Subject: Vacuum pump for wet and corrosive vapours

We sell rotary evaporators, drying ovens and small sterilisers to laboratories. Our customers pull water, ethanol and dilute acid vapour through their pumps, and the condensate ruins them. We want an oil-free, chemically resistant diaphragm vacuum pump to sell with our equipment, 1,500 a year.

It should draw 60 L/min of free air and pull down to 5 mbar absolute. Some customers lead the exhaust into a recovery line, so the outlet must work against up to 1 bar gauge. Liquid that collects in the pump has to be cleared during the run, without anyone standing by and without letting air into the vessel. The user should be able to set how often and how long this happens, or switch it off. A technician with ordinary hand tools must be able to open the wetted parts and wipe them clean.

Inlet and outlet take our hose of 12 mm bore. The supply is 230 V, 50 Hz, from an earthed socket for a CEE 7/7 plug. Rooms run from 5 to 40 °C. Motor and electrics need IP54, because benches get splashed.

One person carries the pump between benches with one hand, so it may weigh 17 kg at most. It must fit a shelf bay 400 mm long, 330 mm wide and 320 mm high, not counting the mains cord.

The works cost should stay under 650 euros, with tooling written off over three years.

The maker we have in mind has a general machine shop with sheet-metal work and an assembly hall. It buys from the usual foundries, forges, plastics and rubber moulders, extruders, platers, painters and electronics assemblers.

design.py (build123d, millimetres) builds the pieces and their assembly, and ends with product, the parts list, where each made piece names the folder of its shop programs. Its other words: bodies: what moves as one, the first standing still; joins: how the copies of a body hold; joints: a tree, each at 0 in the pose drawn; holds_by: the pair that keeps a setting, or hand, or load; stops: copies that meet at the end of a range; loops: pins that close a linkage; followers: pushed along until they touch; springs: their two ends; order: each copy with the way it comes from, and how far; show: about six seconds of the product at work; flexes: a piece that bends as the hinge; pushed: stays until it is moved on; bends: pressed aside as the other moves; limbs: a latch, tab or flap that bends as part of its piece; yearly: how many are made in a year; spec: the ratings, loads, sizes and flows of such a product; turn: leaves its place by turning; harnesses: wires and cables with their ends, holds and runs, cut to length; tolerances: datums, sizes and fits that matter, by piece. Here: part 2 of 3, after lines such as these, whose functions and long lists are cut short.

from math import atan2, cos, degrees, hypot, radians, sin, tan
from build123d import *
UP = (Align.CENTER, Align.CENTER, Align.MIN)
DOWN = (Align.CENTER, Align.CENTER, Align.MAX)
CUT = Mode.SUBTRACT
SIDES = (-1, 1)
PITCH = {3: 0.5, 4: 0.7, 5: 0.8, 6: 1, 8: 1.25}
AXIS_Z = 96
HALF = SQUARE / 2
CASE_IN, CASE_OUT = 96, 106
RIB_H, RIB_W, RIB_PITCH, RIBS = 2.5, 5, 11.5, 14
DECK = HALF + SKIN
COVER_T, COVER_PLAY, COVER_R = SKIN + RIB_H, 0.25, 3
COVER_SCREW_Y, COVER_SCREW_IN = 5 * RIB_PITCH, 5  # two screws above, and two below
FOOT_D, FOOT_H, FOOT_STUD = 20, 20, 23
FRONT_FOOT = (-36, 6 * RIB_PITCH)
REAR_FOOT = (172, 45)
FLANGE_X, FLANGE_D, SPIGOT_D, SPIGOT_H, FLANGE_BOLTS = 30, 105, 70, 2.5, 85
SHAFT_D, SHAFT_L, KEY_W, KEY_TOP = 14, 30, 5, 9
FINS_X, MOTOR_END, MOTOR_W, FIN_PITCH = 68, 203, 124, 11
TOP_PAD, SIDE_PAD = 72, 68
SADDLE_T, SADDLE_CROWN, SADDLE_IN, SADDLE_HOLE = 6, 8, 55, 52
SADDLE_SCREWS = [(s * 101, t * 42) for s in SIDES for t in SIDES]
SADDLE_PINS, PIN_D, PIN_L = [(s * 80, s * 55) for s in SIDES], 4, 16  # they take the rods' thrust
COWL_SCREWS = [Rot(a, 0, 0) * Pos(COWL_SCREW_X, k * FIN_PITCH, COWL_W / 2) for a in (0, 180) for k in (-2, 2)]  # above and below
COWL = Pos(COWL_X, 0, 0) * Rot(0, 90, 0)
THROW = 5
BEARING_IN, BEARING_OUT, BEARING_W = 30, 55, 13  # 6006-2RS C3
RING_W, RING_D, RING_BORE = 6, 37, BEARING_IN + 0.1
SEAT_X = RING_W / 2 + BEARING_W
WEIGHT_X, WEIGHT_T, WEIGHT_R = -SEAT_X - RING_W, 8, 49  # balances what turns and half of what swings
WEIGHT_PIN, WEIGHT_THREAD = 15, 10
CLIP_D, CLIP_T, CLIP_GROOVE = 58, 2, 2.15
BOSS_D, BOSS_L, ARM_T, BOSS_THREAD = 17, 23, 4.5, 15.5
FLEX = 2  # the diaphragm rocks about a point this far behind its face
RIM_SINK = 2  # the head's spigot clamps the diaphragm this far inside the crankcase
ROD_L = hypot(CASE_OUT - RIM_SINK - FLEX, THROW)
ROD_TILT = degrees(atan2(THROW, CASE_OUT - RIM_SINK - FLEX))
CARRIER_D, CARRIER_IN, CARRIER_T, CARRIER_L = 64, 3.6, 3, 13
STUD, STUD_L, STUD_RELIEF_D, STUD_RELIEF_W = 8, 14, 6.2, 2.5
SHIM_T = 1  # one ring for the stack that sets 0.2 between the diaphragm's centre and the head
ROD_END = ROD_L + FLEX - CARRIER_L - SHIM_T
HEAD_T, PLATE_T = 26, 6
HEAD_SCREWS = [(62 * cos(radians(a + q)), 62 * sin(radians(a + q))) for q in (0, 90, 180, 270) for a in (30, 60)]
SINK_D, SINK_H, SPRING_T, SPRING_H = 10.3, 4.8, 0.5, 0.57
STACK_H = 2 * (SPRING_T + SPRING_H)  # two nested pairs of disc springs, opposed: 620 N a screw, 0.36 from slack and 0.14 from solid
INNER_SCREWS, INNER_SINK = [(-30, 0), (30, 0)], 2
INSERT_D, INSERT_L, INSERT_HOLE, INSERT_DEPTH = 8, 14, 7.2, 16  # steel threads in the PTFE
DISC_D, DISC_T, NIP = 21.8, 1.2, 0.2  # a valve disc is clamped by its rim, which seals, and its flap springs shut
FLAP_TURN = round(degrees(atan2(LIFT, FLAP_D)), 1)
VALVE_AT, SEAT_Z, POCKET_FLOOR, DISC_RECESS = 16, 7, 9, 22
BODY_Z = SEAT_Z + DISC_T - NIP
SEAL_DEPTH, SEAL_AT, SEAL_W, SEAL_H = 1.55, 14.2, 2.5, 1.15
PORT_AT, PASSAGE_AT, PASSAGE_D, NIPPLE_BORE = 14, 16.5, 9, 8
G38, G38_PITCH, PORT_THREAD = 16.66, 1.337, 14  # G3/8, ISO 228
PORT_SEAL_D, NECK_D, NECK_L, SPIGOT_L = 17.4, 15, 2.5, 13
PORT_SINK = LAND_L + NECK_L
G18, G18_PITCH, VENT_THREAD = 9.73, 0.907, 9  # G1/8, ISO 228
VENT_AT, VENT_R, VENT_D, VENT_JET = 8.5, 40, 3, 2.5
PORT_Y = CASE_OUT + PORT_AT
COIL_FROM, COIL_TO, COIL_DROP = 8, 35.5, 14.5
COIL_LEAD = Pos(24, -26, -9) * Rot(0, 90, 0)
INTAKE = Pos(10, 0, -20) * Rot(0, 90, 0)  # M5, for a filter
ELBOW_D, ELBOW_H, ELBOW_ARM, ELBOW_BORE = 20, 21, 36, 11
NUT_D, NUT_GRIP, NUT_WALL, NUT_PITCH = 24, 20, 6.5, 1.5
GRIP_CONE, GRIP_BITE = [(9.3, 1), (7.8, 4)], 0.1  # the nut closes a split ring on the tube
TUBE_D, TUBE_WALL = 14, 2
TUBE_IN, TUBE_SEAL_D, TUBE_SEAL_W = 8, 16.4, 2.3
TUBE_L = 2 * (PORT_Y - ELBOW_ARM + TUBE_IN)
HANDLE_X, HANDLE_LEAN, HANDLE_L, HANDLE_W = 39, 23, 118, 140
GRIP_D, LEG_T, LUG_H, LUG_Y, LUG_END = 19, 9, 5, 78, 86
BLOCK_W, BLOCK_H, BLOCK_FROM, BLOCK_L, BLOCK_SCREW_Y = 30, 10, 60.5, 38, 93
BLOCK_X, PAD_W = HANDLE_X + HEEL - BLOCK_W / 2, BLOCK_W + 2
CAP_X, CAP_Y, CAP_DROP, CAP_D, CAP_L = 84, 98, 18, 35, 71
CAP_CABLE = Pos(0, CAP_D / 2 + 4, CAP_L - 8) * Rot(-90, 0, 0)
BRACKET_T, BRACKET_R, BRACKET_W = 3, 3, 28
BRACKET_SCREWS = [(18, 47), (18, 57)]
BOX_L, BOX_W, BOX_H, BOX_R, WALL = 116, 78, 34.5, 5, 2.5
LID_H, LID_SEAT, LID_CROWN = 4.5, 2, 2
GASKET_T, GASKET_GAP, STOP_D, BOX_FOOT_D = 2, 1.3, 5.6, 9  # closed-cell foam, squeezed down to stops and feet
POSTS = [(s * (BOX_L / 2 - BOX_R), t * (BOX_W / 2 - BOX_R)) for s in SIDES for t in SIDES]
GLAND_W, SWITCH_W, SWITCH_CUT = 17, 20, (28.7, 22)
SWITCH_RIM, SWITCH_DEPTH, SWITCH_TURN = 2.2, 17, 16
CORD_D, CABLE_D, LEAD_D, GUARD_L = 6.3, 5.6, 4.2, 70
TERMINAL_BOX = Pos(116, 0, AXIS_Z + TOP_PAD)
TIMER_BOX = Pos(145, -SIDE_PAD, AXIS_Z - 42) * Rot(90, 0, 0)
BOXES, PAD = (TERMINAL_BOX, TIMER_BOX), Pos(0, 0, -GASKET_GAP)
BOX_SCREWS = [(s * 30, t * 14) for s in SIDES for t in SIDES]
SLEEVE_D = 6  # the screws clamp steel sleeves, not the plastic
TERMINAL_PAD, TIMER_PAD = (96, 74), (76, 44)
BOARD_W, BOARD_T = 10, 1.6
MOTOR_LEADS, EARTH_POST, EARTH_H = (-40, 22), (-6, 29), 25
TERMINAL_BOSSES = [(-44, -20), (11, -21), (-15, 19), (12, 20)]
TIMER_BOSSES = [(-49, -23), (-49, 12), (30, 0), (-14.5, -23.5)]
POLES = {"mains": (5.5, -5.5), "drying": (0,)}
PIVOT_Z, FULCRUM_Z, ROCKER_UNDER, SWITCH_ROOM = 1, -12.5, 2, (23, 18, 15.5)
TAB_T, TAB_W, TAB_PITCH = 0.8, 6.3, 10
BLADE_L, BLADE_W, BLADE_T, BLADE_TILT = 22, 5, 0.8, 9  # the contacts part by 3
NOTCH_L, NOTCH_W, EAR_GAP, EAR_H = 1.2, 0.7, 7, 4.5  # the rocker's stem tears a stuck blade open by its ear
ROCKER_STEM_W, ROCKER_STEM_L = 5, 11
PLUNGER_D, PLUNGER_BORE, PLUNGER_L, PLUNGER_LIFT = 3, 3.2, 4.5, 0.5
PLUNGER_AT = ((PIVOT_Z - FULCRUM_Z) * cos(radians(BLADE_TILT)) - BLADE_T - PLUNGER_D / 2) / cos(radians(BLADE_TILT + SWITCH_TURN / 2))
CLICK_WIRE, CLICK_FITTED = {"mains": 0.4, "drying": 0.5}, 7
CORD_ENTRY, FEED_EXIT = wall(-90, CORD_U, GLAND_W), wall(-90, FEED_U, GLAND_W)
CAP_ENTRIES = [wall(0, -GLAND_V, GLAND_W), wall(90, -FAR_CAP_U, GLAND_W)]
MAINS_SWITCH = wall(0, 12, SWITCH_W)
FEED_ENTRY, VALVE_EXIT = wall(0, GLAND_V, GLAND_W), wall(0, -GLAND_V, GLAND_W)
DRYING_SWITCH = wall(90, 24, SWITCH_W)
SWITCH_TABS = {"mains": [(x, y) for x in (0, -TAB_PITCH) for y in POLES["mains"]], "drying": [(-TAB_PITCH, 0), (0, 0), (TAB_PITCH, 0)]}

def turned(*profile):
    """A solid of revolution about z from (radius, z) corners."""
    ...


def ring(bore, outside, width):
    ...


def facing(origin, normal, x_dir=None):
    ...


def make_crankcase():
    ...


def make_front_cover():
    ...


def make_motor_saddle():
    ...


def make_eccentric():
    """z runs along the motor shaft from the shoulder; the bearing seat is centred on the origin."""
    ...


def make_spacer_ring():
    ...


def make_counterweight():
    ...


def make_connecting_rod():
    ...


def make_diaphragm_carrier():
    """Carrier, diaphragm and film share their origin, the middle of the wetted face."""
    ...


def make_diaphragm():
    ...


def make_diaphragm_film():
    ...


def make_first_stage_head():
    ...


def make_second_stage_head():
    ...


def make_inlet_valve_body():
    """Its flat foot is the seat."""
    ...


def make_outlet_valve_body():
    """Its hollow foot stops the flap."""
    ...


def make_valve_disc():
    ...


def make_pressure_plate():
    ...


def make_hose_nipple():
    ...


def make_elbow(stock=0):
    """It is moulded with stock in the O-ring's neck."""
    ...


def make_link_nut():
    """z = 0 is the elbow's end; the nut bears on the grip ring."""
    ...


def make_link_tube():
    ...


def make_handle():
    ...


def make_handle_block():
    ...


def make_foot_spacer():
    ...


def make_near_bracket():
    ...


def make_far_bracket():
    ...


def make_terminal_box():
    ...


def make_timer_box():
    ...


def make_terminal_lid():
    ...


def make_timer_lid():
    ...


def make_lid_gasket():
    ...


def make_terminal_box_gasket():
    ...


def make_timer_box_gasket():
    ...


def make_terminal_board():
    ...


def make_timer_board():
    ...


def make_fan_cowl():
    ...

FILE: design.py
# Bought parts

def make_motor():
    """Along x, with its axis through the origin; ordered with the pump's own pads, earth post and bosses."""
    half, length = MOTOR_W / 2, MOTOR_END - FINS_X
    with BuildPart() as motor:
        with BuildSketch(Plane.YZ.offset(FINS_X)):
            with GridLocations(0, FIN_PITCH, 1, 9):
                RectangleRounded(MOTOR_W, 3.5, 1.2)
            with GridLocations(FIN_PITCH, 0, 9, 1):
                RectangleRounded(3.5, MOTOR_W, 1.2)
            RectangleRounded(106, 106, 22)
            with PolarLocations(67, 4, 45):
                Circle(7.5)
        extrude(amount=length)
        with Locations(Pos(FLANGE_X) * Rot(0, 90, 0)):
            Cylinder(FLANGE_D / 2, FINS_X - FLANGE_X, align=UP)
            Cylinder(SPIGOT_D / 2, SPIGOT_H, align=DOWN)
            Cylinder(SPIGOT_D / 2 - 6, 2 * SPIGOT_H, mode=CUT)
            with PolarLocations(FLANGE_BOLTS / 2, 4, 45):
                Cylinder(6 / 2, 14, align=UP, mode=CUT)
            Cylinder(10.1, 2 * MOTOR_END, mode=CUT)
        terminal, timer = (Pos(0, 0, -AXIS_Z) * box * PAD for box in BOXES)
        with Locations(terminal):
            Box(*TERMINAL_PAD, TOP_PAD - 45, align=DOWN)
            with Locations(EARTH_POST):
                Cylinder(4, GASKET_GAP + EARTH_H, align=UP)
        with Locations(timer):
            Box(*TIMER_PAD, SIDE_PAD - 40, align=DOWN)
        for s in SIDES:
            with Locations((CAP_X - BRACKET_T + BRACKET_SCREWS[0][0], s * 52, TOP_PAD)):
                Box(20, 20, TOP_PAD - 45, align=DOWN)
            with Locations((REAR_FOOT[0], s * REAR_FOOT[1], -DECK - RIB_H)):
                Cylinder(FOOT_D / 2, 20, align=UP)
                Cylinder(6 / 2, 15, align=UP, mode=CUT)
        with Locations(*COWL_SCREWS):
            with Locations((0, 0, -WALL - 0.1)):
                Box(10, 10, 14, align=DOWN)
        with Locations(*motor_holes()):
            Cylinder(4 / 2, 12, align=DOWN, mode=CUT)
    return motor.part


def motor_holes():
    """The mouths of the motor's M4 holes."""
    down = Pos(0, 0, -AXIS_Z)
    return [*[down * box * PAD * Pos(u, v) for box in BOXES for u, v in BOX_SCREWS], down * TERMINAL_BOX * Pos(*EARTH_POST, EARTH_H),
            *[Pos(CAP_X - BRACKET_T + x, s * y, TOP_PAD) for s in SIDES for x, y in BRACKET_SCREWS], *[place * Pos(0, 0, -WALL - 0.1) for place in COWL_SCREWS]]


def make_motor_shaft():
    with BuildPart() as shaft:
        with Locations(Pos(FLANGE_X) * Rot(0, 90, 0)):
            add(turned((0, 12 - SHAFT_L), (2.5, 12 - SHAFT_L), (2.5, -SHAFT_L), (SHAFT_D / 2 - 0.7, -SHAFT_L), (SHAFT_D / 2, 0.7 - SHAFT_L), (SHAFT_D / 2, 0), (10, 0), (10, 194), (0, 194)))
        with Locations((FLANGE_X - SHAFT_L / 2, 0, KEY_TOP)):
            Box(20, KEY_W, KEY_W, align=DOWN)
        with Locations(Pos(MOTOR_END + 5) * Rot(0, 90, 0)):  # fan
            Cylinder(16, 18, align=UP)
            with PolarLocations(32, 9):
                Box(40, 2, 18, align=UP)
    return shaft.part


def make_screw(d, length, head_d, head_h, socket=None):
    """A pan head with a cross recess, or a cap or button head with a hexagon socket."""
    with BuildPart() as screw:
        Cylinder(head_d / 2, head_h, align=UP)
        fillet(screw.edges().group_by(Axis.Z)[-1], 0.5 if head_h >= d else 0.85 * head_h if socket else 0.55 * head_h)
        add(turned((0, 0), (0, -length), (0.38 * d, -length), (d / 2, 0.12 * d - length), (d / 2, 0)))
        with BuildSketch(Plane.XY.offset(head_h)):
            if socket:
                RegularPolygon(socket / 2, 6, major_radius=False)
            else:
                Rectangle(d, d / 5)
                Rectangle(d / 5, d)
        extrude(amount=-0.6 * head_h, mode=CUT)
    return screw.part


def make_countersunk_screw():
    with BuildPart() as screw:
        add(turned((0, 0), (0, -20), (2.4, -20), (3, -19.4), (3, -3.7), (6.7, 0)))
        with BuildSketch():
            RegularPolygon(2, 6, major_radius=False)
        extrude(amount=-2.5, mode=CUT)
    return screw.part


def hexagon(across, low, high, bore):
    with BuildPart() as nut:
        with BuildSketch(Plane.XY.offset(low)):
            RegularPolygon(across / 2, 6, major_radius=False)
            Circle(bore / 2, mode=CUT)
        extrude(amount=high - low)
    return nut.part


def make_o_ring(bore, cord):
    return Torus((bore + cord) / 2, cord / 2)


def make_disc_spring():
    """As it sits, pressed from 0.75 to SPRING_H: the screw is run down flat and backed off a sixth of a turn."""
    return turned((5, 0), (5, SPRING_T), (2.6, SPRING_H), (2.6, SPRING_H - SPRING_T))


def make_spring_pin(d, length):
    """As it sits in its hole, the slot in line with the load."""
    with BuildPart() as pin:
        Cylinder(d / 2, length, align=DOWN)
        chamfer(pin.edges().filter_by(GeomType.CIRCLE), 0.1 * d)
        Hole(0.3 * d)
        Box(d, 0.12 * d, length, align=(Align.MIN, Align.CENTER, Align.MAX), mode=CUT)
    return pin.part


def make_grip_ring():
    bore = TUBE_D / 2 - GRIP_BITE
    with BuildPart() as grip_ring:
        add(turned((bore, 0), (GRIP_CONE[0][0], 0), *GRIP_CONE, (bore, GRIP_CONE[1][1])))
        Box(TUBE_D, 1, TUBE_D, align=(Align.MIN, Align.CENTER, Align.CENTER), mode=CUT)
    return grip_ring.part


def make_circlip():
    with BuildPart() as clip:
        with BuildSketch():
            Circle(CLIP_D / 2)
            with Locations((-1, 0)):
                Circle(CLIP_D / 2 - 4, mode=CUT)
            with Locations((4.5 - CLIP_D / 2, 0)):
                Rectangle(5, 17)
            with Locations((-CLIP_D / 2, 0)):
                Rectangle(16, 7, mode=CUT)
            with Locations((4.5 - CLIP_D / 2, 6), (4.5 - CLIP_D / 2, -6)):
                Circle(1.25, mode=CUT)
        extrude(amount=CLIP_T)
    return clip.part


def make_foot():
    with BuildPart() as foot:
        Cylinder(FOOT_D / 2, FOOT_H - 2, align=UP)
        fillet(foot.edges().group_by(Axis.Z)[0], 1.5)
    return foot.part


def make_foot_stud():
    return turned((0, FOOT_H - 2), (FOOT_D / 2, FOOT_H - 2), (FOOT_D / 2, FOOT_H), (3, FOOT_H), (3, FOOT_H + FOOT_STUD - 0.6), (2.4, FOOT_H + FOOT_STUD), (0, FOOT_H + FOOT_STUD))


def make_gland(thread, across, cable, guard=0):
    """Tightened on its cable; z = 0 on the wall."""
    r = across / 2
    with BuildPart() as gland:
        add(turned((cable / 2 + 0.8, -8), (thread / 2, -8), (thread / 2, 0), (r - 1, 0), (r - 1, 6), (r - 0.2, 6), (r - 0.2, 17), (r - 1.2, 19.5), (r - 3, 21), (cable / 2, 21), (cable / 2, 8), (cable / 2 + 0.8, 7)))
        add([hexagon(across, 0, 4, thread), hexagon(across, 6, 14, thread)])
        if guard:
            add(turned((cable / 2 + 0.3, 20), (r - 3.5, 20), (cable / 2 + 1.3, guard), (cable / 2, guard), (cable / 2, guard - 8)))
            for k in range(7):
                with Locations((0, 0, 23 + k * (guard - 26) / 6)):
                    Torus(r - 2.4 - 0.2 * k, 2.2)
    return gland.part


def make_locknut(thread, across):
    return hexagon(across, -WALL - 5, -WALL, thread)


def switch_pole():
    """The middle tab ends in a forked knife edge; the blade lands on the contact at -x, or on a plastic rest at +x."""
    floor, edge = -SWITCH_ROOM[2], TAB_T / 2
    with BuildPart() as pole:
        with Locations((TAB_PITCH, 0, floor)):
            Box(TAB_T, TAB_W, FULCRUM_Z - floor, align=UP)
        split(bisect_by=Plane(BLADE), keep=Keep.BOTTOM)
        mirror(about=Plane.YZ)
        with Locations((0, 0, floor)):
            Box(TAB_T, TAB_W, FULCRUM_Z + BLADE_T - floor, align=UP)
        with BuildSketch(Plane.XZ):
            with Locations((0, FULCRUM_Z)):
                Polygon((0, 0), (edge, -edge), (edge, BLADE_T), (-edge, BLADE_T), (-edge, -edge), align=None)
        extrude(amount=BLADE_W / 2 - NOTCH_W + 0.1, both=True, mode=CUT)
    return pole.part


def make_switch(kind):
    length, width = SWITCH_CUT
    half, tilt = (length - 2.5) / 2, radians(SWITCH_TURN / 2)
    ridge = PIVOT_Z - ROCKER_UNDER / cos(tilt)
    with BuildPart() as switch:
        with BuildSketch():
            RectangleRounded(31, 25, 1)
        extrude(amount=SWITCH_RIM)
        Box(length - 0.2, width - 0.2, SWITCH_DEPTH, align=DOWN)
        with BuildSketch(Plane.XZ):  # snap wedges
            Polygon((length / 2 - 0.2, -WALL), (length / 2 - 0.2, -9), (length / 2 + 0.5, -WALL - 0.1), align=None)
            mirror(about=Plane.YZ)
        extrude(amount=5, both=True)
        with BuildSketch(Plane.XZ):  # the rocker stops on the two slopes of this recess
            Polygon((0, ridge), (half, ridge - half * tan(tilt)), (half, SWITCH_RIM), (0, SWITCH_RIM), align=None)
            mirror(about=Plane.YZ)
        extrude(amount=width / 2 - 1, both=True, mode=CUT)
        Box(*SWITCH_ROOM, align=DOWN, mode=CUT)
        with Locations((0, 0, PIVOT_Z)):
            Cylinder(1.03, width - 0.8, rotation=(90, 0, 0), mode=CUT)
        with Locations(*[(0, y) for y in POLES[kind]]):
            add(switch_pole())
        with Locations(*[(x, y, -SWITCH_DEPTH) for x, y in SWITCH_TABS[kind]]):
            Box(TAB_T, TAB_W, 9, align=DOWN)
    return switch.part


def make_rocker(kind):
    """About its pivot, lying level."""
    with BuildPart() as rocker:
        with BuildSketch(Plane.XZ):
            Circle(12.6)
            Polygon((0, 1.6), (-13, 3.6), (-13, -ROCKER_UNDER), (13, -ROCKER_UNDER), (13, 3.6), align=None, mode=Mode.INTERSECT)
        extrude(amount=SWITCH_CUT[1] / 2 - 1.2, both=True)
        Cylinder(1, SWITCH_CUT[1] - 0.9, rotation=(90, 0, 0))
        with Locations(*[(0, y, -ROCKER_STEM_L) for y in POLES[kind]]):
            Box(ROCKER_STEM_W, ROCKER_STEM_W, ROCKER_STEM_L, align=UP)
        with Locations(*[(0, y, PLUNGER_L + CLICK_FITTED - PLUNGER_AT) for y in POLES[kind]]):
            Cylinder(PLUNGER_BORE / 2, ROCKER_STEM_L, align=DOWN, mode=CUT)
    return rocker.part


def make_plunger():
    """About the centre of its round, greased nose."""
    with BuildPart() as plunger:
        Sphere(PLUNGER_D / 2)
        Cylinder(PLUNGER_D / 2, PLUNGER_L, align=UP)
    return plunger.part


def make_plunger_spring(kind):
    return ring(PLUNGER_D - 2 * CLICK_WIRE[kind], PLUNGER_D, CLICK_FITTED)


def make_contact_blade():
    """About its fulcrum, lying level; its notches sit in the fork."""
    with BuildPart() as blade:
        Box(BLADE_L, BLADE_W, BLADE_T, align=UP)
        with GridLocations(EAR_GAP + BLADE_T, 0, 2, 1):
            Box(BLADE_T, BLADE_W / 2, EAR_H, align=UP)
        with GridLocations(0, BLADE_W - NOTCH_W, 1, 2):
            Box(NOTCH_L, NOTCH_W, BLADE_T, align=UP, mode=CUT)
    return blade.part


def make_switch_hood():
    with BuildPart() as hood:
        with BuildSketch():
            RectangleRounded(34, 28, 2.5)
        extrude(amount=2.5)
        with BuildSketch(Plane.XY.offset(2.5)):
            RectangleRounded(31, 25, 2.5)
        extrude(amount=5.5, taper=10)
        with BuildSketch():
            RectangleRounded(31, 25, 1)
        extrude(amount=SWITCH_RIM, mode=CUT)
        with BuildSketch(Plane.XY.offset(SWITCH_RIM)):
            RectangleRounded(29.6, 23.6, 2)
        extrude(amount=5.1, taper=10, mode=CUT)
    return hood.part


def make_capacitor():
    r = CAP_D / 2
    with BuildPart() as capacitor:
        add(turned((0, -12), (3.2, -12), (4, -11.2), (4, 0), (r - 1.5, 0), (r, 1.5), (r, 46), (r + 0.8, 46), (r + 0.8, CAP_L), (0, CAP_L)))
        fillet(capacitor.edges().group_by(Axis.Z)[-1], 3)
        with Locations(CAP_CABLE):
            Cylinder(4.5, 8, align=DOWN)
    return capacitor.part


def make_vent_valve():
    """Its spigot points up into the head, its core tube along -y."""
    with BuildPart() as valve:
        Box(20, 2 * COIL_FROM, 26, align=DOWN)
        add(turned((0, 0), (G18 / 2, 0), (G18 / 2, 7), (G18 / 2 - 0.8, 7.8), (0, 7.8)))
        add(Pos(0, 0, -SEAL_H) * ring(10, 14, SEAL_H), mode=CUT)
        with Locations((0, 0, -10)):
            Cylinder(VENT_D / 2, 20, align=UP, mode=CUT)
        with Locations(Pos(0, 0, -COIL_DROP) * Rot(90, 0, 0)):
            Cylinder(4, COIL_TO + 3, align=UP)
        with BuildSketch(Plane.XY.offset(-26)):  # the key's socket in the stud
            RegularPolygon(2.5, 6, major_radius=False)
        extrude(amount=3, mode=CUT)
        with Locations(INTAKE):
            Cylinder(5 / 2, 6, align=DOWN, mode=CUT)
    return valve.part


def make_vent_filter():
    return turned((1.5, -4), (2.5, -4), (2.5, 0), (3.5, 0), (3.5, 16), (2.5, 17), (0, 17), (0, 15), (1.5, 15))


def make_vent_coil():
    with BuildPart() as coil:
        with BuildSketch(Plane.XZ.offset(COIL_FROM)):
            with Locations((0, -COIL_DROP)):
                RectangleRounded(29, 26, 2)
                Circle(4, mode=CUT)
        extrude(amount=COIL_TO - COIL_FROM)
        with Locations(COIL_LEAD):
            Cone(6, 4, 10, align=DOWN)
    return coil.part


def make_coil_nut():
    return turned((4, 0), (10, 0), (10, 2.2), (9.2, 3), (7.5, 3), (7, 2), (4, 2))


def make_plug():
    """CEE 7/7; the pins point to -z."""
    with BuildPart() as plug:
        add(turned((0, 0), (18.4, 0), (18.4, 17.5), (19.75, 17.5), (19.75, 21.5), (9, 38), (6.5, 38), (4.5, 62), (0, 62)))
        with Locations((0, 20.2), (0, -20.2)):
            Box(9, 10, 17.5, align=UP, mode=CUT)
    return plug.part


def make_plug_pins():
    with BuildPart() as pins:
        with Locations((-9.5, 0), (9.5, 0)):
            Cylinder(2.4, 19, align=DOWN)
        fillet(pins.edges().group_by(Axis.Z)[0], 1.7)
        with Locations((0, 15.6), (0, -15.6)):
            Box(5, 0.8, 17.5, align=UP)
    return pins.part


# Places

CENTRE = Pos(0, 0, AXIS_Z)
PLUG = facing((130, 112, 19.75), (1, 0, 0), (0, 1, 0))  # the cord is bought 2 m long, and drawn short
VENT = Pos(0, -CASE_OUT - VENT_AT, AXIS_Z - HALF)


def head(s, out=0, x=0, y=0):
    """On the head of side s, out from its joint face; z points outward, y up."""
    return facing((0, s * CASE_OUT, AXIS_Z), (0, s, 0), (-s, 0, 0)) * Pos(x, y, out)


def crank(x, up=0):
    """On the motor's axis, or above it; z points to the front, x up."""
    return facing((x, 0, AXIS_Z + up), (-1, 0, 0), (0, 0, 1))


def rod(s):
    return facing((0, 0, AXIS_Z + THROW), (-s, 0, 0), (0, s * cos(radians(ROD_TILT)), -sin(radians(ROD_TILT))))


def carrier(s):
    return rod(s) * Pos(ROD_L + FLEX) * Rot(0, 90, 0)


def inlet(s):
    return head(s, BODY_Z, 0, s * VALVE_AT) * Rot(0, 0, 45 + 45 * s)


def outlet(s):
    return head(s, BODY_Z, 0, -s * VALVE_AT)


def discs(s):
    """The inlet's and the outlet's disc lie on their seats, and open toward z."""
    return inlet(s) * Rot(0, 180, 0), outlet(s) * Pos(0, 0, NIP - DISC_T)


def nipple(s):
    return facing((-HALF, s * PORT_Y, AXIS_Z - VALVE_AT), (-1, 0, 0))


def elbow(s):
    return facing((0, s * PORT_Y, AXIS_Z + HALF), (0, 0, 1), (0, -s, 0))


def arm(s, along):
    return elbow(s) * Pos(along, 0, ELBOW_H) * Rot(0, 90, 0)


def capacitor(s):
    return facing((CAP_X, s * CAP_Y, AXIS_Z + TOP_PAD - CAP_DROP), (1, 0, 0), (0, 1, 0)) * Rot(0, 0, s * 25)


FEET = [Pos(x, s * y) for x, y in (FRONT_FOOT, REAR_FOOT) for s in SIDES]
SADDLE = facing((FLANGE_X, 0, AXIS_Z), (1, 0, 0), (0, 1, 0))
BRACKETS = Pos(CAP_X - BRACKET_T, 0, AXIS_Z + TOP_PAD)
LID, UNDER = Pos(0, 0, BOX_H + GASKET_GAP), Pos(0, 0, -(GASKET_GAP + GASKET_T) / 2)
CABLE_GLANDS = [TERMINAL_BOX * FEED_EXIT, *[TERMINAL_BOX * place for place in CAP_ENTRIES], TIMER_BOX * FEED_ENTRY]
SWITCHES = {"mains": TERMINAL_BOX * MAINS_SWITCH * Rot(0, 0, 180), "drying": TIMER_BOX * DRYING_SWITCH}
ROCKER = Pos(0, 0, PIVOT_Z) * Rot(0, -SWITCH_TURN / 2, 0)
PLUNGER = ROCKER * Pos(0, 0, -PLUNGER_AT)
CLICK_SPRING = PLUNGER * Pos(0, 0, PLUNGER_L)
BLADE = Pos(0, 0, FULCRUM_Z) * Rot(0, BLADE_TILT, 0)
POLE_PLACES = {kind: [place * Pos(0, y) for y in POLES[kind]] for kind, place in SWITCHES.items()}
BLOCK_TOP = AXIS_Z + DECK + BLOCK_H
SPRING_STACK = [Pos(), Pos(0, 0, SPRING_T), Pos(0, 0, STACK_H - SPRING_T) * Rot(180, 0, 0), Pos(0, 0, STACK_H) * Rot(180, 0, 0)]

if __name__ == "__main__":
    pan_m5 = {length: make_screw(5, length, 9.5, 3.7) for length in (16, 40)}
    button_m5 = {length: make_screw(5, length, 9.5, 2.75, 3) for length in (20, 25)}
    pan_m4, pan_m3 = make_screw(4, 10, 8, 3.1), make_screw(3, 10, 5.6, 2.4)
    cap_m5 = {length: make_screw(5, length, 8.5, 5, 4) for length in (16, 40)}
    lid_screw, board_screw, motor_screw = make_screw(3.5, 16, 6.6, 2.9), make_screw(2.9, 9.5, 5.5, 2.4), make_countersunk_screw()
    plate, connecting_rod, disc, spring = make_pressure_plate(), make_connecting_rod(), make_valve_disc(), make_disc_spring()
    gland, locknut, hood = make_gland(12, 15, CABLE_D), make_locknut(12, 18), make_switch_hood()
    assembly = Compound(children=[
        CENTRE * make_crankcase(),  # Crankcase-1
        facing((RIB_H - HALF, 0, AXIS_Z - COVER_PLAY), (0, 0, 1), (0, 1, 0)) * make_front_cover(),  # Front cover-1
        *[CENTRE * facing((COVER_SCREW_IN - HALF, s * COVER_SCREW_Y, t * DECK), (0, 0, t)) * pan_m3 for t in SIDES for s in SIDES],  # Cover screw, thread lock
        SADDLE * make_motor_saddle(),  # Motor saddle-1
        *[SADDLE * Pos(y, z, HALF - FLANGE_X + SADDLE_T) * cap_m5[16] for y, z in SADDLE_SCREWS],  # Saddle screw, thread lock
        *[SADDLE * Pos(y, z, HALF - FLANGE_X + SADDLE_T) * make_spring_pin(PIN_D, PIN_L) for y, z in SADDLE_PINS],  # Saddle pin
        CENTRE * make_motor(),  # Motor-1
        CENTRE * make_motor_shaft(),  # Motor shaft-1
        *[crank(FLANGE_X - SADDLE_CROWN) * place * motor_screw for place in PolarLocations(FLANGE_BOLTS / 2, 4, 45)],  # Motor screw, thread lock
        crank(FLANGE_X, THROW) * make_eccentric(),  # Eccentric-1
        *[rod(s) * Pos(0, 0, RING_W / 2) * ring(BEARING_IN, 38, BEARING_W) for s in SIDES],  # Bearing inner ring
        *[rod(s) * Pos(0, 0, RING_W / 2) * ring(38.1, BEARING_OUT, BEARING_W) for s in SIDES],  # Bearing outer ring
        *[crank(x, THROW) * make_spacer_ring() for x in (RING_W / 2, -SEAT_X)],  # Spacer ring
        *[rod(s) * connecting_rod for s in SIDES],  # Connecting rod
        *[rod(s) * Pos(0, 0, SEAT_X) * make_circlip() for s in SIDES],  # Circlip
        crank(WEIGHT_X) * make_counterweight(),  # Counterweight-1
        crank(WEIGHT_X - WEIGHT_T, WEIGHT_PIN) * cap_m5[16],  # Weight screw, thread lock-1
        crank(WEIGHT_X - WEIGHT_T) * cap_m5[40],  # Shaft screw, thread lock-1
        *[carrier(s) * Pos(0, 0, -CARRIER_L - SHIM_T) * ring(8, 14, SHIM_T) for s in SIDES],  # Shim
        *[carrier(s) * make_diaphragm_carrier() for s in SIDES],  # Diaphragm carrier
        *[head(s, -RIM_SINK) * make_diaphragm() for s in SIDES],  # Diaphragm
        *[head(s, -RIM_SINK) * make_diaphragm_film() for s in SIDES],  # Diaphragm film
        head(-1) * make_first_stage_head(),  # First stage head-1
        head(1) * make_second_stage_head(),  # Second stage head-1
        *[inlet(s) * make_inlet_valve_body() for s in SIDES],  # Inlet valve body
        *[outlet(s) * make_outlet_valve_body() for s in SIDES],  # Outlet valve body
        *[place * disc for s in SIDES for place in discs(s)],  # Valve disc
        *[inlet(s) * Pos(0, 0, SEAL_AT + SEAL_W / 2) * make_o_ring(22.5, 2) for s in SIDES],  # Inlet valve O-ring
        *[outlet(s) * Pos(0, 0, SEAL_AT + SEAL_W / 2) * make_o_ring(20.5, 2) for s in SIDES],  # Outlet valve O-ring
        *[head(s, HEAD_T - INSERT_L - 0.2, *at) * ring(5, INSERT_D, INSERT_L) for s in SIDES for at in INNER_SCREWS],  # Thread insert
        *[head(s, HEAD_T) * Rot(0, 0, 90 + 90 * s) * plate for s in SIDES],  # Pressure plate
        *[head(s, HEAD_T + PLATE_T - INNER_SINK, *at) * ring(5.3, 10, 0.5) for s in SIDES for at in INNER_SCREWS],  # Inner washer
        *[head(s, HEAD_T + PLATE_T - INNER_SINK + 0.5, *at) * pan_m5[16] for s in SIDES for at in INNER_SCREWS],  # Inner screw
        *[head(s, HEAD_T + PLATE_T - SINK_H, *at) * place * spring for s in SIDES for place in SPRING_STACK for at in HEAD_SCREWS],  # Disc spring
        *[head(s, HEAD_T + PLATE_T - SINK_H + STACK_H, *at) * pan_m5[40] for s in SIDES for at in HEAD_SCREWS],  # Head screw, thread lock
        *[nipple(s) * make_hose_nipple() for s in SIDES],  # Hose nipple
        *[elbow(s) * make_elbow() for s in SIDES],  # Elbow
        *[port(s) * Pos(0, 0, NECK_L / 2 - PORT_SINK) * make_o_ring(14.7, 1.5) for s in SIDES for port in (nipple, elbow)],  # Port O-ring
        *[arm(s, ELBOW_ARM - TUBE_SEAL_W / 2) * make_o_ring(13.7, 1.5) for s in SIDES],  # Tube O-ring
        *[arm(s, ELBOW_ARM) * make_grip_ring() for s in SIDES],  # Grip ring
        *[arm(s, ELBOW_ARM) * make_link_nut() for s in SIDES],  # Link nut
        arm(-1, PORT_Y - TUBE_L / 2) * make_link_tube(),  # Link tube-1
        VENT * make_vent_valve(),  # Vent valve-1
        VENT * make_vent_coil(),  # Vent valve coil-1
        VENT * Pos(0, -COIL_TO, -COIL_DROP) * Rot(90, 0, 0) * make_coil_nut(),  # Vent valve nut-1
        VENT * Pos(0, 0, -SEAL_H / 2) * make_o_ring(10, 1.5),  # Vent O-ring-1
        VENT * INTAKE * make_vent_filter(),  # Vent filter-1
        *[facing((BLOCK_X, s * BLOCK_FROM, AXIS_Z + DECK + BLOCK_H * (s > 0)), (0, 0, -s), (0, s, 0)) * make_handle_block() for s in SIDES],  # Handle block
        Pos(HANDLE_X, 0, BLOCK_TOP) * make_handle(),  # Handle-1
        *[Pos(HANDLE_X, s * BLOCK_SCREW_Y, BLOCK_TOP) * button_m5[20] for s in SIDES],  # Block screw, thread lock
        *[Pos(HANDLE_X, s * LUG_Y, BLOCK_TOP + LUG_H) * ring(5.3, 15, 1.2) for s in SIDES],  # Handle washer
        *[Pos(HANDLE_X, s * LUG_Y, BLOCK_TOP + LUG_H + 1.2) * button_m5[25] for s in SIDES],  # Handle screw, thread lock
        *[place * make_foot() for place in FEET],  # Rubber foot
        *[place * make_foot_stud() for place in FEET],  # Foot stud
        *[place * Pos(0, 0, FOOT_H) * make_foot_spacer() for place in FEET],  # Foot spacer
        CENTRE * COWL * make_fan_cowl(),  # Fan cowl-1
        *[CENTRE * place * ring(4.3, 9, 0.5) for place in COWL_SCREWS],  # Cowl washer
        *[CENTRE * place * Pos(0, 0, 0.5) * pan_m4 for place in COWL_SCREWS],  # Cowl screw
        BRACKETS * make_near_bracket(),  # Near bracket-1
        BRACKETS * make_far_bracket(),  # Far bracket-1
        *[BRACKETS * Pos(x, s * y, BRACKET_T) * pan_m4 for s in SIDES for x, y in BRACKET_SCREWS],  # Bracket screw, thread lock
        *[capacitor(s) * make_capacitor() for s in SIDES],  # Capacitor
        *[capacitor(s) * Pos(0, 0, -BRACKET_T - 0.5) * ring(8.4, 16, 0.5) for s in SIDES],  # Capacitor washer
        *[capacitor(s) * Pos(0, 0, -BRACKET_T - 0.5 - 6.8) * hexagon(13, 0, 6.8, 8) for s in SIDES],  # Capacitor nut
        TERMINAL_BOX * make_terminal_box(),  # Terminal box-1
        TIMER_BOX * make_timer_box(),  # Timer box-1
        TERMINAL_BOX * UNDER * make_terminal_box_gasket(),  # Terminal box gasket-1
        TIMER_BOX * UNDER * make_timer_box_gasket(),  # Timer box gasket-1
        *[box * PAD * Pos(u, v) * ring(4.3, SLEEVE_D, GASKET_GAP + WALL) for box in BOXES for u, v in BOX_SCREWS],  # Box sleeve
        *[box * Pos(u, v, WALL) * ring(4.3, 9, 0.5) for box in BOXES for u, v in BOX_SCREWS],  # Box washer
        *[box * Pos(u, v, WALL + 0.5) * pan_m4 for box in BOXES for u, v in BOX_SCREWS],  # Box screw, locking patch
        TERMINAL_BOX * Pos(*EARTH_POST, EARTH_H) * ring(4.3, 8, 0.8),  # Earth lock washer-1
        TERMINAL_BOX * Pos(*EARTH_POST, EARTH_H + 1.6) * pan_m4,  # Earth screw-1
        TERMINAL_BOX * Pos(0, 0, BOARD_W) * make_terminal_board(),  # Terminal board-1
        TIMER_BOX * Pos(0, 0, BOARD_W) * make_timer_board(),  # Timer board-1
        *[box * Pos(u, v, BOARD_W + BOARD_T) * board_screw for box, bosses in zip(BOXES, (TERMINAL_BOSSES, TIMER_BOSSES)) for u, v in bosses],  # Board screw
        *[box * LID * UNDER * make_lid_gasket() for box in BOXES],  # Lid gasket
        TERMINAL_BOX * LID * make_terminal_lid(),  # Terminal lid-1
        TIMER_BOX * LID * make_timer_lid(),  # Timer lid-1
        *[box * LID * Pos(u, v, LID_SEAT) * lid_screw for box in BOXES for u, v in POSTS],  # Lid screw
        TERMINAL_BOX * CORD_ENTRY * make_gland(16, 19, CORD_D, GUARD_L),  # Cord gland-1
        TERMINAL_BOX * CORD_ENTRY * make_locknut(16, 22),  # Cord gland nut-1
        *[place * gland for place in CABLE_GLANDS],  # Cable gland
        TIMER_BOX * VALVE_EXIT * make_gland(12, 15, LEAD_D),  # Lead gland-1
        *[place * locknut for place in (*CABLE_GLANDS, TIMER_BOX * VALVE_EXIT)],  # Gland nut
        SWITCHES["mains"] * make_switch("mains"),  # Mains switch-1
        SWITCHES["mains"] * ROCKER * make_rocker("mains"),  # Mains rocker-1
        *[pole * PLUNGER * make_plunger() for pole in POLE_PLACES["mains"]],  # Mains plunger
        *[pole * CLICK_SPRING * make_plunger_spring("mains") for pole in POLE_PLACES["mains"]],  # Mains plunger spring
        *[pole * BLADE * make_contact_blade() for pole in POLE_PLACES["mains"]],  # Mains contact blade
        SWITCHES["mains"] * hood,  # Mains switch hood-1
        SWITCHES["drying"] * make_switch("drying"),  # Drying switch-1
        SWITCHES["drying"] * ROCKER * make_rocker("drying"),  # Drying rocker-1
        *[pole * PLUNGER * make_plunger() for pole in POLE_PLACES["drying"]],  # Drying plunger
        *[pole * CLICK_SPRING * make_plunger_spring("drying") for pole in POLE_PLACES["drying"]],  # Drying plunger spring
        *[pole * BLADE * make_contact_blade() for pole in POLE_PLACES["drying"]],  # Drying contact blade
        SWITCHES["drying"] * hood,  # Drying switch hood-1
        PLUG * make_plug(),  # Mains plug-1
        PLUG * make_plug_pins(),  # Mains plug pins-1
    ])


def point(place, *at):
    return [round(c, 3) for c in (place * Pos(*at)).position] if at else [round(c, 3) for c in place.position]


def way(place, *along):
    return [round(c, 4) for c in (place * Pos(*(along or (0, 0, 1)))).position - place.position]


def copies(name, *numbers):
    return [f"{name}-{n}" for n in numbers]


def made(name, material, finish, **more):
    return {name: {"folder": name.lower().replace(" ", "_"), "material": material, "finish": finish, **more}}


def bought(name, sold_as, material, finish, grams, **more):
    return {name: {"bought": sold_as, "material": material, "finish": finish, "grams": grams, **more}}


def thread(male, d, pitch, place, length):
    """A thread going down from a place."""
    return {"male": male, "d": d, "pitch": pitch, "from": point(place), "to": point(place, 0, 0, -length)}


def port_threads(s):
    ports = [facing((s * (HALF - PORT_SINK), -VALVE_AT, PORT_AT), (s, 0, 0)), facing((0, HALF - PORT_SINK, PORT_AT), (0, 1, 0))]
    return [thread(False, G38, G38_PITCH, port, PORT_THREAD - PORT_SINK) for port in ports]


def put(names, source, travel):
    return {"put": [names] if isinstance(names, str) else names, "from": list(source), "travel": travel}


def group(name, first, *steps):
    return {"group": name, "steps": [{"put": [first] if isinstance(first, str) else first}, *steps]}


PALE, WHITE, BLACK = "#e2e8e4 paint", "#f1f2f6 plastic", "#1d1e2e plastic"
SPIGOT_THREAD = thread(True, G38, G38_PITCH, Pos(0, 0, -PORT_SINK), SPIGOT_L - PORT_SINK)
MOTOR = "single-phase capacitor motor, frame 63 with flange B14 C105 and shaft 14 x 30, 230 V 50 Hz, 270 W in, 180 W out, 1400 rpm, IP54, with fan and thermal switch"
VALVE = "2/2 solenoid valve, closed at rest, PVDF and FFKM, swivel stud G1/8, orifice 3 mm, 24 V 2.4 W, with lead"
MAINS = "rocker switch 31 x 25, 2-pole, 16 A 250 V, 5 N, with splash hood, plunger springs 1.85 N/mm, free length 9.7"
DRYING = "lit rocker switch 31 x 25, 1-pole, green 24 V lamp, 5 N, with splash hood, plunger spring 4.5 N/mm, free length 9.2"
FOOT = "rubber buffer foot 20 x 20, M6 x 23 stud"
CORD = "mains plug CEE 7/7 on a cord 3 x 1 mm2, 2 m long"
ROD_BEARING = "deep groove ball bearing 6006-2RS C3, 30 x 55 x 13, sealed and greased for life"
X, Y, Z, NX, NY, NZ = (1, 0, 0), (0, 1, 0), (0, 0, 1), (-1, 0, 0), (0, -1, 0), (0, 0, -1)
BOX_FIXINGS = ("Box sleeve", "Box washer", "Box screw, locking patch")  # a nylon patch: liquid thread lock would crack the boxes
HEADS = {-1: "First stage head-1", 1: "Second stage head-1"}
STAGES = ((-1, 1, "first"), (1, 2, "second"))
FLAPS = [f"{stage} {kind}" for s, n, stage in STAGES for kind in ("inlet", "outlet")]
CLICKS = [(kind, kind.capitalize(), n, pole) for kind, poles in POLE_PLACES.items() for n, pole in enumerate(poles, 1)]


def rod_steps(s, n):
    top = way(rod(s))
    return group(f"rod {n}", f"Connecting rod-{n}", put([f"Bearing outer ring-{n}", f"Bearing inner ring-{n}"], top, 30), put(f"Circlip-{n}", top, 15))

def head_steps(s, n):
    out, inward, pair = (0, s, 0), (0, -s, 0), (2 * n - 1, 2 * n)
    bodies = [step for kind in ("Inlet", "Outlet") for step in (group(f"{kind} valve {n}", f"{kind} valve body-{n}", put(f"{kind} valve O-ring-{n}", out, 15)), put(f"@{kind} valve {n}", out, 30))]
    vent = [put("Vent O-ring-1", NZ, 10), put(["Vent valve-1", "Vent valve coil-1", "Vent valve nut-1"], NZ, 20), put("Vent filter-1", X, 10)] if s < 0 else []
    return group(f"head {n}", HEADS[s], put(copies("Thread insert", *pair), out, 20), put(copies("Valve disc", *pair), out, 25), *bodies, put(f"Pressure plate-{n}", out, 20),
                 put(copies("Inner washer", *pair), out, 10), put(copies("Inner screw", *pair), out, 25),
                 group(f"nipple {n}", f"Hose nipple-{n}", put(f"Port O-ring-{pair[0]}", X, 15)), put(f"@nipple {n}", NX, 20),
                 group(f"elbow {n}", f"Elbow-{n}", put(f"Port O-ring-{pair[1]}", NZ, 15)), put(f"@elbow {n}", Z, 20),
                 put(f"Tube O-ring-{n}", inward, 10), put(f"Grip ring-{n}", inward, 10), put(f"Link nut-{n}", inward, 30), *vent)


def head_on(s, n):
    out, layers = (0, s, 0), [range(8 * k + 1, 8 * k + 9) for k in range(4 * n - 4, 4 * n)]
    return [put(f"@head {n}", out, 40), *[put(copies("Disc spring", *springs), out, 10) for springs in layers], put(copies("Head screw, thread lock", *range(8 * n - 7, 8 * n + 1)), out, 45)]


def diaphragm_steps(s, n):
    """Film, rubber and carrier are laid in the mould in this order."""
    behind = way(carrier(s), *NZ)
    return [group(f"diaphragm {n}", f"Diaphragm film-{n}", put(f"Diaphragm-{n}", (0, -s, 0), 15), put(f"Diaphragm carrier-{n}", behind, 15), put(f"Shim-{n}", behind, 20)),
            put(f"@diaphragm {n}", way(carrier(s)), 35)]


def gland_steps(name, nut, place, box=TERMINAL_BOX):
    return [put(name, way(place), 12), {"put": [nut], "path": [[round(-6 * c, 3) for c in way(place)], [30 * c for c in way(box)]]}]


def capacitor_steps(n, bracket):
    return [group(f"capacitor {n}", bracket, put(f"Capacitor-{n}", X, 30), put(f"Capacitor washer-{n}", NX, 15), put(f"Capacitor nut-{n}", NX, 15)), put(f"@capacitor {n}", Z, 50)]


def end(on, by, place, **more):
    """A wire's end on a bought unit; it leaves along the place's z."""
    return {"on": on, "by": by, "at": point(place), "out": way(place), **more}


def terminal(board, ref):
    return {"board": f"{board} board-1", "ref": ref}


def grip(gland, place, out=14.5):
    return {"by": gland, "at": point(place, 0, 0, out), "along": way(place)}


def tabs(kind):
    place = SWITCHES[kind] * Pos(0, 0, -SWITCH_DEPTH) * Rot(180, 0, 0)
    return end(f"{kind.capitalize()} switch-1", "spade 6.3", place, pins={str(n): point(SWITCHES[kind], x, y, -SWITCH_DEPTH) for n, (x, y) in enumerate(SWITCH_TABS[kind], 1)})


def inside(box, *points):
    return [point(box, *p) for p in points]


def two_cores(kind, d, start, finish, amps, *cores):
    return [{"kind": kind, "d": d, "from": start, "to": finish, "cores": [[*core, colour, amps] for core, colour in zip(cores, ("brown", "blue"))]}]


def capacitor_cable(s, n, name, ref, pins, *run):
    return {"name": name, "after": "Earth screw-1", "ends": {"can": end(f"Capacitor-{n}", "lead", capacitor(s) * CAP_CABLE), "box": terminal("Terminal", ref)},
            "holds": {"gland": grip(f"Cable gland-{n + 1}", CABLE_GLANDS[n])}, "runs": [["can", *run, "box"]],
            "cables": two_cores("2x0.75 cable", CABLE_D, "can", "box", 0.6, ("LS", "1", pins[0]), ("AUX", "2", pins[1]))}


def click_parts(kind):
    """Spring, plunger and blade of each pole."""
    return [[f"{name} {part}-{n}" for part in ("plunger spring", "plunger", "contact blade")] for of, name, n, pole in CLICKS if of == kind]


def switch_step(kind, travel):
    """The switch comes whole, and is snapped in."""
    outside = [f"{kind.capitalize()} {part}-1" for part in ("switch", "rocker", "switch hood")]
    return put(sum(click_parts(kind), outside), way(SWITCHES[kind]), travel)


def switch_act(kind, start, finish):
    """The plunger climbs the blade against its spring, tips it, and runs the rocker on to its stop. The finger presses it through its soft hood."""
    on, name = finish > start, kind.capitalize()
    return {"act": f"key press, {kind} {'on' if on else 'off'}", "joint": f"{kind} switch", "from": start, "to": finish, "grip": f"{name} rocker-1", "hold": "Crankcase-1",
            "at": point(SWITCHES[kind] * ROCKER, 10 if on else -10, 0, 3.1), "source": "worked; data sheet, 5 N",
            "by": [cause for spring, *pair in click_parts(kind) for cause in (spring, pair)],
            "curve": [[start + (finish - start) * share, newtons] for share, newtons in ((0, 3.4), (0.05, 5), (0.38, 4), (0.5, 1.5), (0.62, -0.8), (0.95, -1.8), (1, 4))]}


def half_turn(k):
    """The valves change over at a dead centre, and stay so until the next."""
    dead_centre = -90 - 180 * k
    draws, delivers = (FLAP_TURN, 0) if k % 2 == 0 else (0, FLAP_TURN)
    valves = {"first inlet": draws, "second outlet": draws, "first outlet": delivers, "second inlet": delivers}
    return [{"move": {"motor": dead_centre + (160 if k else 70), **valves}, "seconds": 0.1, "steady": True}, {"move": {"motor": dead_centre}, "seconds": 0.8 if k else 0.35, "steady": True}]


HARNESSES = [
    {"name": "Motor leads", "after": "Earth screw-1",
     "ends": {"motor": end("Motor-1", "lead", TERMINAL_BOX * PAD * Pos(*MOTOR_LEADS), row=NX, pitch=2.5), "box": {**terminal("Terminal", "J6"), "out": Y}},
     "runs": [["motor", 70, "box"]],
     "wires": [[net, f"motor.{n}", f"box.{n}", f"0.5 mm2 {colour}", amps] for n, (net, colour, amps) in enumerate((("LS", "brown", 1.5), ("AUX", "black", 1.2), ("NS", "blue", 1.9)), 1)]},
    {"name": "Mains switch wires", "after": "Earth screw-1",
     "ends": {"switch": tabs("mains"), "box": terminal("Terminal", "J3")},
     "runs": [["switch", 70, "box"]],
     "wires": [[net, f"switch.{tab}", f"box.{n}", f"0.75 mm2 {colour}", 1.9] for n, (net, tab, colour) in enumerate((("LF", 1, "brown"), ("N", 2, "blue"), ("NS", 4, "blue"), ("LS", 3, "brown")), 1)]},
    capacitor_cable(-1, 1, "Near capacitor cable", "J4", "21", 146, [158, -80, 184], [185, -68, 183], [215, -50, 183], [214, -26, 184], "gland", 41),
    capacitor_cable(1, 2, "Far capacitor cable", "J5", "12", 86, [135, 82, 186], [110, 74, 186], "gland", 38),
    {"name": "Timer feed", "after": "Drying switch-1",
     "ends": {"box": terminal("Terminal", "J2"), "timer": terminal("Timer", "J1")},
     "holds": {"out": grip("Cable gland-1", CABLE_GLANDS[0]), "in": grip("Cable gland-4", CABLE_GLANDS[3])},
     "runs": [["box", 36, "out", 238, [103, -80, 179], [122, -84, 172], [160, -78, 166], [195, -78, 146], [230, -76, 115], [243, -80, 88], "in", 39, "timer"]],
     "cables": two_cores("2x0.75 cable", CABLE_D, "box", "timer", 0.1, ("LS", "1", "2"), ("NS", "2", "1"))},
    {"name": "Vent valve lead", "after": "Drying switch-1",
     "ends": {"coil": end("Vent valve coil-1", "lead", VENT * COIL_LEAD), "timer": terminal("Timer", "J3")},
     "holds": {"gland": grip("Lead gland-1", TIMER_BOX * VALVE_EXIT)},
     "runs": [["coil", 264, [82, -136, 25], [124, -144, 22], [168, -140, 22], [218, -120, 26], [238, -100, 33], "gland", 39, "timer"]],
     "cables": two_cores("2x0.25 cable", LEAD_D, "coil", "timer", 0.1, ("VSW", "1", "2"), ("COIL", "2", "1"))},
    {"name": "Drying switch wires", "after": "Drying switch-1",
     "ends": {"switch": tabs("drying"), "timer": terminal("Timer", "J2")},
     "runs": [["switch", 50, *inside(TIMER_BOX, (-29, -9, 26), (-42, -9, 31)), "timer"]],
     "wires": [[net, f"switch.{n}", f"timer.{n}", f"AWG22 {colour}", 0.12] for n, (net, colour) in enumerate((("+24V", "red"), ("VSW", "orange"), ("GND", "black")), 1)]},
    {"name": "Mains cord", "after": "Mains plug-1",
     "ends": {"plug": end("Mains plug-1", "mould", PLUG * Pos(0, 0, 62)), "box": terminal("Terminal", "J1"),
              "jacket": {"by": "strip", "at": point(TERMINAL_BOX * CORD_ENTRY, 0, 0, -9), "along": way(CORD_ENTRY, 0, 0, -1)},
              "earth": {"on": "Earth screw-1", "by": "ring M4", "at": point(TERMINAL_BOX, *EARTH_POST, EARTH_H + 0.8), "out": X, "row": Z}},
     "holds": {"gland": grip("Cord gland-1", TERMINAL_BOX * CORD_ENTRY), "guard": grip("Cord gland-1", TERMINAL_BOX * CORD_ENTRY, GUARD_L - 4)},
     "runs": [["plug", 412, [222, 100, 22], [243, 62, 52], [248, 10, 92], [244, -48, 127], [214, -90, 146], [180, -120, 160], [150, -140, 171], [128, -134, 181], "guard", GUARD_L - 18.5, "gland", 23.5, "jacket"],
              ["jacket", 12.3, "box"], ["jacket", 80, *inside(TERMINAL_BOX, (10, -16, 28), (16, 5, 32), (18, 24, 30)), "earth"]],
     "cables": [{"kind": "3x1 cable", "d": CORD_D, "from": "plug", "to": "jacket", "cores": [["L", "1", "1", "brown", 1.9], ["N", "2", "2", "blue", 1.9], ["PE", "3", "3", "green-yellow", 0]]}],
     "wires": [["L", "jacket.1", "box.2", "1 mm2 brown", 1.9], ["N", "jacket.2", "box.1", "1 mm2 blue", 1.9], ["PE", "jacket.3", "earth.1", "1 mm2 green-yellow"]]},
]

product = {
    "name": "Chemically resistant two-stage diaphragm vacuum pump, 60 L/min",
    "yearly": 1500,
    "pieces": {
        **made("Crankcase", "aluminium 6063-T6", PALE),
        **made("Front cover", "aluminium 6063-T6", PALE),
        **made("Motor saddle", "aluminium 6063-T6", "aluminium"),
        **made("Eccentric", "steel C45", "zinc steel"),
        **made("Spacer ring", "free-cutting steel 11SMnPb30", "blackened steel"),
        **made("Counterweight", "mild steel S235", "zinc steel"),
        **made("Connecting rod", "aluminium A380", "aluminium", threads=[thread(False, STUD, PITCH[STUD], Pos(ROD_END) * Rot(0, 90, 0), BOSS_THREAD)]),
        **made("Diaphragm carrier", "free-cutting steel 11SMnPb30", "blackened steel", threads=[thread(True, STUD, PITCH[STUD], Pos(0, 0, -CARRIER_L - STUD_RELIEF_W), STUD_L - STUD_RELIEF_W)]),
        **made("Diaphragm", "rubber CR", "black rubber"),
        **made("Diaphragm film", "PTFE", WHITE, flexible=True, set=True),
        **made("First stage head", "PTFE", WHITE, threads=[*port_threads(-1), thread(False, G18, G18_PITCH, facing((0, -HALF, VENT_AT), NY), VENT_THREAD)]),
        **made("Second stage head", "PTFE", WHITE, threads=port_threads(1)),
        **made("Inlet valve body", "PTFE", WHITE),
        **made("Outlet valve body", "PTFE", WHITE),
        **made("Valve disc", "rubber FFKM", "black rubber"),
        **made("Pressure plate", "aluminium 6061-T6", PALE),
        **made("Hose nipple", "PVDF", WHITE, threads=[SPIGOT_THREAD]),
        **made("Elbow", "PFA", WHITE, threads=[SPIGOT_THREAD, thread(True, ELBOW_D, NUT_PITCH, Pos(ELBOW_ARM, 0, ELBOW_H) * Rot(0, 90, 0), NUT_GRIP + 1)]),
        **made("Link nut", "PVDF", WHITE, threads=[thread(False, ELBOW_D, NUT_PITCH, Pos(0, 0, GRIP_CONE[0][1]), NUT_GRIP + GRIP_CONE[0][1])]),
        **made("Link tube", "FEP", WHITE),
        **made("Handle", "PA6-GF30", "#0e0f16 plastic"),
        **made("Handle block", "aluminium 6061-T6", "black paint"),
        **made("Foot spacer", "aluminium 6061-T6", "aluminium"),
        **made("Fan cowl", "PC-ABS V0", BLACK),
        **made("Near bracket", "mild steel S235", PALE),
        **made("Far bracket", "mild steel S235", PALE),
        **made("Terminal box", "PC-ABS V0", BLACK),
        **made("Timer box", "PC-ABS V0", BLACK),
        **made("Terminal lid", "PC-ABS V0", BLACK),
        **made("Timer lid", "PC-ABS V0", BLACK),
        **made("Lid gasket", "foam", "black rubber"),
        **made("Terminal box gasket", "foam", "black rubber"),
        **made("Timer box gasket", "foam", "black rubber"),
        **made("Terminal board", "FR4", "green"),
        **made("Timer board", "FR4", "green"),
        **bought("Motor", MOTOR, "aluminium", PALE, 7300, threads=[
            *[thread(False, 4, PITCH[4], place, 12) for place in motor_holes()],
            *[thread(False, 6, PITCH[6], Pos(FLANGE_X) * Rot(0, -90, 0) * place, 14) for place in PolarLocations(FLANGE_BOLTS / 2, 4, 45)],
            *[thread(False, 6, PITCH[6], facing((REAR_FOOT[0], s * REAR_FOOT[1], -DECK - RIB_H), NZ), 15) for s in SIDES]]),
        **bought("Motor shaft", MOTOR, "steel C45", "steel", 700, threads=[thread(False, 5, PITCH[5], facing((FLANGE_X - SHAFT_L, 0, 0), NX), 12)]),
        **bought("Capacitor", "motor run capacitor 6 uF 450 V, 35 x 71, M8 stud, terminal cap and cable", "PP", "#e2e8e4 plastic", 80, threads=[thread(True, 8, PITCH[8], Pos(), 12)]),
        **bought("Vent valve", VALVE, "PVDF", "grey plastic", 30, threads=[thread(True, G18, G18_PITCH, Pos(0, 0, 7.8), 7.8), thread(False, 5, PITCH[5], INTAKE, 6)]),
        **bought("Vent filter", "sintered polyethylene air filter and silencer, M5", "HDPE", WHITE, 0.5, threads=[thread(True, 5, PITCH[5], Pos(), 4)]),
        **bought("Vent valve coil", VALVE, "PA6-GF30", BLACK, 70),
        **bought("Vent valve nut", VALVE, "stainless steel 304", "chrome", 5),
        **bought("Mains switch", MAINS, "PA6", "black plastic", 9),
        **bought("Mains rocker", MAINS, "PC", "black plastic", 3),
        **bought("Mains plunger", MAINS, "PA6", WHITE, 0.05),
        **bought("Mains plunger spring", MAINS, "spring steel", "steel", 0.08),
        **bought("Mains contact blade", MAINS, "brass", "silver", 0.85),
        **bought("Mains switch hood", MAINS, "silicone", "clear", 2),
        **bought("Drying switch", DRYING, "PA6", "black plastic", 9),
        **bought("Drying rocker", DRYING, "PC", "#38c020 plastic", 3),
        **bought("Drying plunger", DRYING, "PA6", WHITE, 0.05),
        **bought("Drying plunger spring", DRYING, "spring steel", "steel", 0.13),
        **bought("Drying contact blade", DRYING, "brass", "silver", 0.85),
        **bought("Drying switch hood", DRYING, "silicone", "clear", 2),
        **bought("Cord gland", "cable gland M16 x 1.5 with bend guard, nylon, IP68", "PA6", BLACK, 12, threads=[thread(True, 16, 1.5, Pos(), 8)]),
        **bought("Cord gland nut", "gland locknut M16 x 1.5, nylon", "PA6", BLACK, 1.3, threads=[thread(False, 16, 1.5, Pos(0, 0, -WALL), 5)]),
        **bought("Cable gland", "nylon cable gland M12 x 1.5 for a 5 to 6.5 mm cable, IP68", "PA6", BLACK, 4, threads=[thread(True, 12, 1.5, Pos(), 8)]),
        **bought("Lead gland", "nylon cable gland M12 x 1.5 for a 2.5 to 5 mm cable, IP68", "PA6", BLACK, 4, threads=[thread(True, 12, 1.5, Pos(), 8)]),
        **bought("Gland nut", "gland locknut M12 x 1.5, nylon", "PA6", BLACK, 1, threads=[thread(False, 12, 1.5, Pos(0, 0, -WALL), 5)]),
        **bought("Mains plug", CORD, "PVC", "black plastic", 40),
        **bought("Mains plug pins", CORD, "brass", "nickel", 7),
        **bought("Rubber foot", FOOT, "rubber NR", "black rubber", 6),
        **bought("Foot stud", FOOT, "zinc steel", "zinc steel", 9, threads=[thread(True, 6, PITCH[6], Pos(0, 0, FOOT_H + FOOT_STUD), FOOT_STUD)]),
        **bought("Circlip", "bore circlip DIN 472 55 x 2", "spring steel", "blackened steel", 8, flexible=True),
        **bought("Earth lock washer", "serrated lock washer M4, DIN 6798 A", "spring steel", "zinc steel", 0.2),
        **bought("Shim", "shim ring 8 x 14 x 1, steel, DIN 988", "steel", "steel", 0.8),
        **bought("Saddle pin", "slotted spring pin ISO 8752 4 x 16, heavy duty, 11.24 kN", "spring steel", "blackened steel", 0.9),
        **bought("Bearing inner ring", ROD_BEARING, "bearing steel 100Cr6", "steel", 40),
        **bought("Bearing outer ring", ROD_BEARING, "bearing steel 100Cr6", "steel", 80),
        **bought("Grip ring", "split grip ring for a compression fitting, 14 mm tube, PVDF", "PVDF", WHITE, 0.6, flexible=True),
        **bought("Thread insert", "self-tapping threaded insert M5 x 14, M8 x 1 outside, stainless", "stainless steel 303", "steel", 3,
                 threads=[thread(True, INSERT_D, -1, Pos(0, 0, INSERT_L), INSERT_L), thread(False, 5, PITCH[5], Pos(0, 0, INSERT_L), INSERT_L)]),
